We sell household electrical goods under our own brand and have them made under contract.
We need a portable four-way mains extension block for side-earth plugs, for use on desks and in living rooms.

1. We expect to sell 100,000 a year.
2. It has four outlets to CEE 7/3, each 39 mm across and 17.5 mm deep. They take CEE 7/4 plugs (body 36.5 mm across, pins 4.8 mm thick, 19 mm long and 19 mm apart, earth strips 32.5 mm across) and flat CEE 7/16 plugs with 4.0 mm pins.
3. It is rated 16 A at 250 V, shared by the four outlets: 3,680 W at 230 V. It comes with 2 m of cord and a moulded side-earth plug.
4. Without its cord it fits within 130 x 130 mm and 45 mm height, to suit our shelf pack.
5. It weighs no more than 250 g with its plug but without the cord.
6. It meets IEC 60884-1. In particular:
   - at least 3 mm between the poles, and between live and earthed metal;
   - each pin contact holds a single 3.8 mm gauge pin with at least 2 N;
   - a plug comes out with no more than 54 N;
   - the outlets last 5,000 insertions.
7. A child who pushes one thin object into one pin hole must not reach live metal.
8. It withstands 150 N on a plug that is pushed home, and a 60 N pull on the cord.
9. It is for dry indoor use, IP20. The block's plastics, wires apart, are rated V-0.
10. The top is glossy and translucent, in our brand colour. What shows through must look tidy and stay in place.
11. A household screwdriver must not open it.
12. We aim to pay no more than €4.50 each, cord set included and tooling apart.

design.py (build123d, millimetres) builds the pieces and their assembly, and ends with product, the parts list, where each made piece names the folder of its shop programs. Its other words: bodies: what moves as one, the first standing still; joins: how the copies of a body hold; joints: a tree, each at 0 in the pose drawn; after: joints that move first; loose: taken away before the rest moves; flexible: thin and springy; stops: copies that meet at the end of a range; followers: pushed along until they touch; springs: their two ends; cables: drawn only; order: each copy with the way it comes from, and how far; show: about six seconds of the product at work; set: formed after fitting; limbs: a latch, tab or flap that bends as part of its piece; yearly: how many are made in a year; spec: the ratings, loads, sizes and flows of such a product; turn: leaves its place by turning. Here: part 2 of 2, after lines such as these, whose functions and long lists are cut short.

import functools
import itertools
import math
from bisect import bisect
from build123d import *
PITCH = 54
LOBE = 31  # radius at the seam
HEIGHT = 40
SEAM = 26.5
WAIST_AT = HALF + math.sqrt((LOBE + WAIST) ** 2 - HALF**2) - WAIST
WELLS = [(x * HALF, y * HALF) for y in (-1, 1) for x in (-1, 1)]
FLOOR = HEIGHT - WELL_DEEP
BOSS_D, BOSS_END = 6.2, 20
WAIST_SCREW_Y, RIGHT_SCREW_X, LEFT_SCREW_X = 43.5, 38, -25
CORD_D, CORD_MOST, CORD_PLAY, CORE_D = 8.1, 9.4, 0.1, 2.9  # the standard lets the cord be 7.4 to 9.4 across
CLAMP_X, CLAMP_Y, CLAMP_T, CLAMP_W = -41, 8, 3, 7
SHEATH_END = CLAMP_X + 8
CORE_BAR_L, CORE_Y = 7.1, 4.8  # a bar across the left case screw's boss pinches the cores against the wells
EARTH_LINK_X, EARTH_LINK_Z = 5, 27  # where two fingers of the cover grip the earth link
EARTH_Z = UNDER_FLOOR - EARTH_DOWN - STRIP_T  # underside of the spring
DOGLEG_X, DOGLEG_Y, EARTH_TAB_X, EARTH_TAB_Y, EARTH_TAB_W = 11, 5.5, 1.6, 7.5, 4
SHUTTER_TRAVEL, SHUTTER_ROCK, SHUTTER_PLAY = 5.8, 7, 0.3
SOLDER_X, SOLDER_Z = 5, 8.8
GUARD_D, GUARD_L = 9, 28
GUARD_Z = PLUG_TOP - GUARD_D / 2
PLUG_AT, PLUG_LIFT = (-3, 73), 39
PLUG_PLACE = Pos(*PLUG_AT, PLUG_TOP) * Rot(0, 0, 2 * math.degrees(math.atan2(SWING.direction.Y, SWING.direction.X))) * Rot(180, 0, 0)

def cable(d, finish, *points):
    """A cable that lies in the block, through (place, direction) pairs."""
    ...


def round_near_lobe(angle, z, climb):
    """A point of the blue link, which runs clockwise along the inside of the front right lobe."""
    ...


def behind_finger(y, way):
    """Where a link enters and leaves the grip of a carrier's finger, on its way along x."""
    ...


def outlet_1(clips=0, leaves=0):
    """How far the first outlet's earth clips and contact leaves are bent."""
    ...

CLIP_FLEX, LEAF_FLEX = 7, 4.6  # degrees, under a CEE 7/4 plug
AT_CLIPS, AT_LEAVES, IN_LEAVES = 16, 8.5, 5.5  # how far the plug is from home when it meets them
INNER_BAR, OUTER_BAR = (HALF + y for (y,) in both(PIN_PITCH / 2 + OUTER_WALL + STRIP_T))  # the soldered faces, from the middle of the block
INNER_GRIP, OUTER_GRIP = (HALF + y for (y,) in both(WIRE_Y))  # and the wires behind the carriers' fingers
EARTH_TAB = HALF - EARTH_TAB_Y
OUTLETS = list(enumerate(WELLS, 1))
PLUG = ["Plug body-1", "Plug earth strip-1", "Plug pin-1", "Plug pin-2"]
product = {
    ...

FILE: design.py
    # Supply: 230 V mains, 16 A for all four outlets together, from the plug through the cord. No switch, fuse or board.
    # IEC 60884-1 allows 1 mm2 at 16 A for a cord of up to 2 m, but 1.5 mm2 runs cooler; the only overload protection is the building's breaker.
    # Brown core to the front row's inner bar, brown link on to the rear row's outer bar (line).
    # Blue core to the rear row's inner bar, blue link round the front right lobe to the front row's outer bar (neutral).
    # Green-yellow core, the slackest, to the front earth bar, and its link on to the rear one. All are 1.5 mm2, hooked through holes and soldered:
    # line and neutral below the carriers' plates, earth above them.
    "cables": [
        {"d": CORD_D, "finish": "white plastic", "through": [
            ["block", [SHEATH_END, 0, SEAM], [-1, 0, 0]], ["block", [-WAIST_AT - 1, 0, SEAM], [-1, 0, 0]], ["block", [-73, 17, 12], [0, 0.8, -0.6]],
            ["plug", [-65, 70, 4.5], [0.45, 0.9, 0]], ["plug", list((PLUG_PLACE * Pos(1 - GUARD_L, 0, GUARD_Z)).position), list(PLUG_PLACE.x_axis.direction)]]},
        cable(CORE_D, "brown plastic", ((SHEATH_END, -1, SEAM - 1.45), (1, -0.65, -0.1)), ((LEFT_SCREW_X, -CORE_Y, 23.6), (1, 0, -0.4)), ((-14, -5.5, 15.5), (1, -0.35, -0.85)), ((-SOLDER_X, -INNER_BAR, SOLDER_Z), (0.6, -1, -0.15))),
        cable(CORE_D, "#1e9be0 plastic", ((SHEATH_END, 1.5, SEAM), (1, 0.65, -0.15)), ((LEFT_SCREW_X, CORE_Y, 24), (1, 0, -0.45)), ((-14, 5.5, 15.5), (1, 0.35, -0.85)), ((-SOLDER_X, INNER_BAR, SOLDER_Z), (0.6, 1, -0.15))),
        cable(CORE_D, "#8fc31f plastic", ((SHEATH_END, -1, SEAM + 1.45), (1, -0.65, 0.15)), ((LEFT_SCREW_X, -CORE_Y, 29), (1, 0, 0.1)), ((-11, -0.5, 28), (1, -0.05, -0.15)), ((-1.5, -9, 26), (0.15, -1, -0.25)),
              ((-EARTH_TAB_X, -EARTH_TAB, EARTH_Z + 0.5), (0, -0.7, -0.7))),
        cable(CORE_D, "#8fc31f plastic", ((EARTH_TAB_X, -EARTH_TAB, EARTH_Z + 0.5), (0.15, 0.7, 0.7)), ((EARTH_LINK_X, 0, EARTH_LINK_Z), (0, 1, 0)), ((EARTH_TAB_X, EARTH_TAB, EARTH_Z + 0.5), (-0.15, 0.7, -0.7))),
        cable(CORE_D, "brown plastic", ((SOLDER_X, -INNER_BAR, SOLDER_Z), (0.7, 0.7, 0.1)), *behind_finger(-INNER_GRIP, 1), ((29, -4, 8.8), (0.5, 0.85, -0.15)), ((37.5, 15, 8), (0.3, 0.95, 0)),
              ((40, 36, 9), (0, 1, 0.05)), ((31, 45.2, 10), (-1, 0.05, 0.05)), *behind_finger(OUTER_GRIP, -1), ((SOLDER_X, OUTER_BAR, SOLDER_Z), (-0.7, -0.7, -0.1))),
        cable(CORE_D, "#1e9be0 plastic", ((SOLDER_X, INNER_BAR, SOLDER_Z), (0.7, -0.7, 0.1)), *behind_finger(INNER_GRIP, 1), ((29, 3.5, 13), (0.4, -0.75, 0.5)), ((RIGHT_SCREW_X - 1, -5.5, 22), (1, -0.3, 0.45)),
              round_near_lobe(35, 25.5, 0.2), round_near_lobe(10, 27.5, 0.1), round_near_lobe(-15, 28.5, 0), round_near_lobe(-40, 27, -0.25), ((39, -50.5, 21), (-0.7, -0.2, -0.7)),
              ((31, -48.5, 12), (-0.75, 0.5, -0.45)), *behind_finger(-OUTER_GRIP, -1), ((SOLDER_X, -OUTER_BAR, SOLDER_Z), (-0.7, 0.7, -0.1))),
    ],
    "order": [
        *[step for row, (a, b) in ((1, (1, 2)), (2, (3, 4))) for step in (
            {"group": f"earth set {row}", "steps": [
                {"put": [f"Earth bar-{row}"]},
                {"put": [f"Earth spring-{a}", f"Earth spring-{b}"], "from": [0, 0, 1], "travel": 20},
                {"put": [f"Earth rivet-{a}", f"Earth rivet-{b}"], "from": [0, 0, 1], "travel": 25}]},
            {"group": f"row {row}", "steps": [
                {"put": [f"Carrier-{row}"]},
                {"put": [f"Contact bar-{a}", f"Contact bar-{b}"], "from": [0, 0, -1], "travel": 20},
                {"put": [f"Shutter-{a}", f"Shutter-{b}"], "from": [0, 0, 1], "travel": 15},
                {"put": [f"Shutter spring-{a}", f"Shutter spring-{b}"], "from": [0, 0, 1], "travel": 15},
                {"put": [f"@earth set {row}"], "from": [0, 0, 1], "travel": 15}]})],
        # Each row is staked, and the earth core and its slack link are soldered on. Line and neutral are soldered from the open side, once the cord is clamped.
        {"put": ["Cover-1"]},
        {"put": ["@row 1"], "from": [0, 0, -1], "travel": 35},
        {"put": ["@row 2"], "from": [0, 0, -1], "travel": 35},
        {"put": [f"Carrier screw-{n}" for n, _ in OUTLETS], "from": [0, 0, -1], "travel": 25},
        {"put": PLUG, "from": [0, 1, 0], "travel": 40},
        {"put": ["Cord clamp-1"], "from": [0, 0, -1], "travel": 25},
        {"put": ["Clamp screw-1", "Clamp screw-2"], "from": [0, 0, -1], "travel": 25},
        {"put": ["Base-1"], "from": [0, 0, -1], "travel": 35},
        {"put": [f"Case screw-{n}" for n, _ in OUTLETS], "from": [0, 0, -1], "travel": 35},
    ],
    "followers": [{"joint": "shutter 1.slide", "between": ["Shutter-1", "Plug pin-1"], "toward": -1}],
    "show": [
        {"move": {"plug.slide": PLUG_LIFT}, "seconds": 0.4},
        {"move": {"plug.turn": 180}, "seconds": 0.8},
        {"move": {"plug.slide": AT_CLIPS}, "seconds": 0.5},
        {"move": {"plug.slide": AT_LEAVES, **outlet_1(clips=CLIP_FLEX)}, "seconds": 0.6},
        {"move": {"plug.slide": IN_LEAVES, **outlet_1(CLIP_FLEX, LEAF_FLEX)}, "seconds": 0.3},
        {"move": {"plug.slide": 0}, "seconds": 0.3},
        {"move": {f"shutter {n}.turn": SHUTTER_ROCK for n in (2, 3, 4)}, "seconds": 0.3},
        {"move": {f"shutter {n}.turn": 0 for n in (2, 3, 4)}, "seconds": 0.3},
        {"move": {f"shutter {n}.slide": SHUTTER_TRAVEL for n in (2, 3, 4)}, "seconds": 0.5},
        {"move": {"plug.slide": IN_LEAVES, **{f"shutter {n}.slide": 0 for n in (2, 3, 4)}}, "seconds": 0.4},
        {"move": {"plug.slide": AT_LEAVES, **outlet_1(clips=CLIP_FLEX)}, "seconds": 0.2},
        {"move": {"plug.slide": AT_CLIPS, **outlet_1()}, "seconds": 0.3},
        {"move": {"plug.slide": PLUG_LIFT}, "seconds": 0.3},
        {"move": {"plug.turn": 0}, "seconds": 0.7},
        {"move": {"plug.slide": 0}, "seconds": 0.3},
    ],
    "spec": {
        "size": [PITCH + 2 * LOBE, PITCH + 2 * LOBE, HEIGHT],  # without cord and plug
        "grams": 225,
        "volts": 230, "watts": 3680, "ip": 20,
        "loads": [{"on": "Cover-1", "newtons": 150, "way": [0, 0, -1], "at": [*WELLS[0], FLOOR]},  # a plug pushed home
                  {"on": "Cord clamp-1", "newtons": 60, "way": [-1, 0, 0], "at": [CLAMP_X, 0, BOSS_END]}],  # the pull test on the cord
    },
}
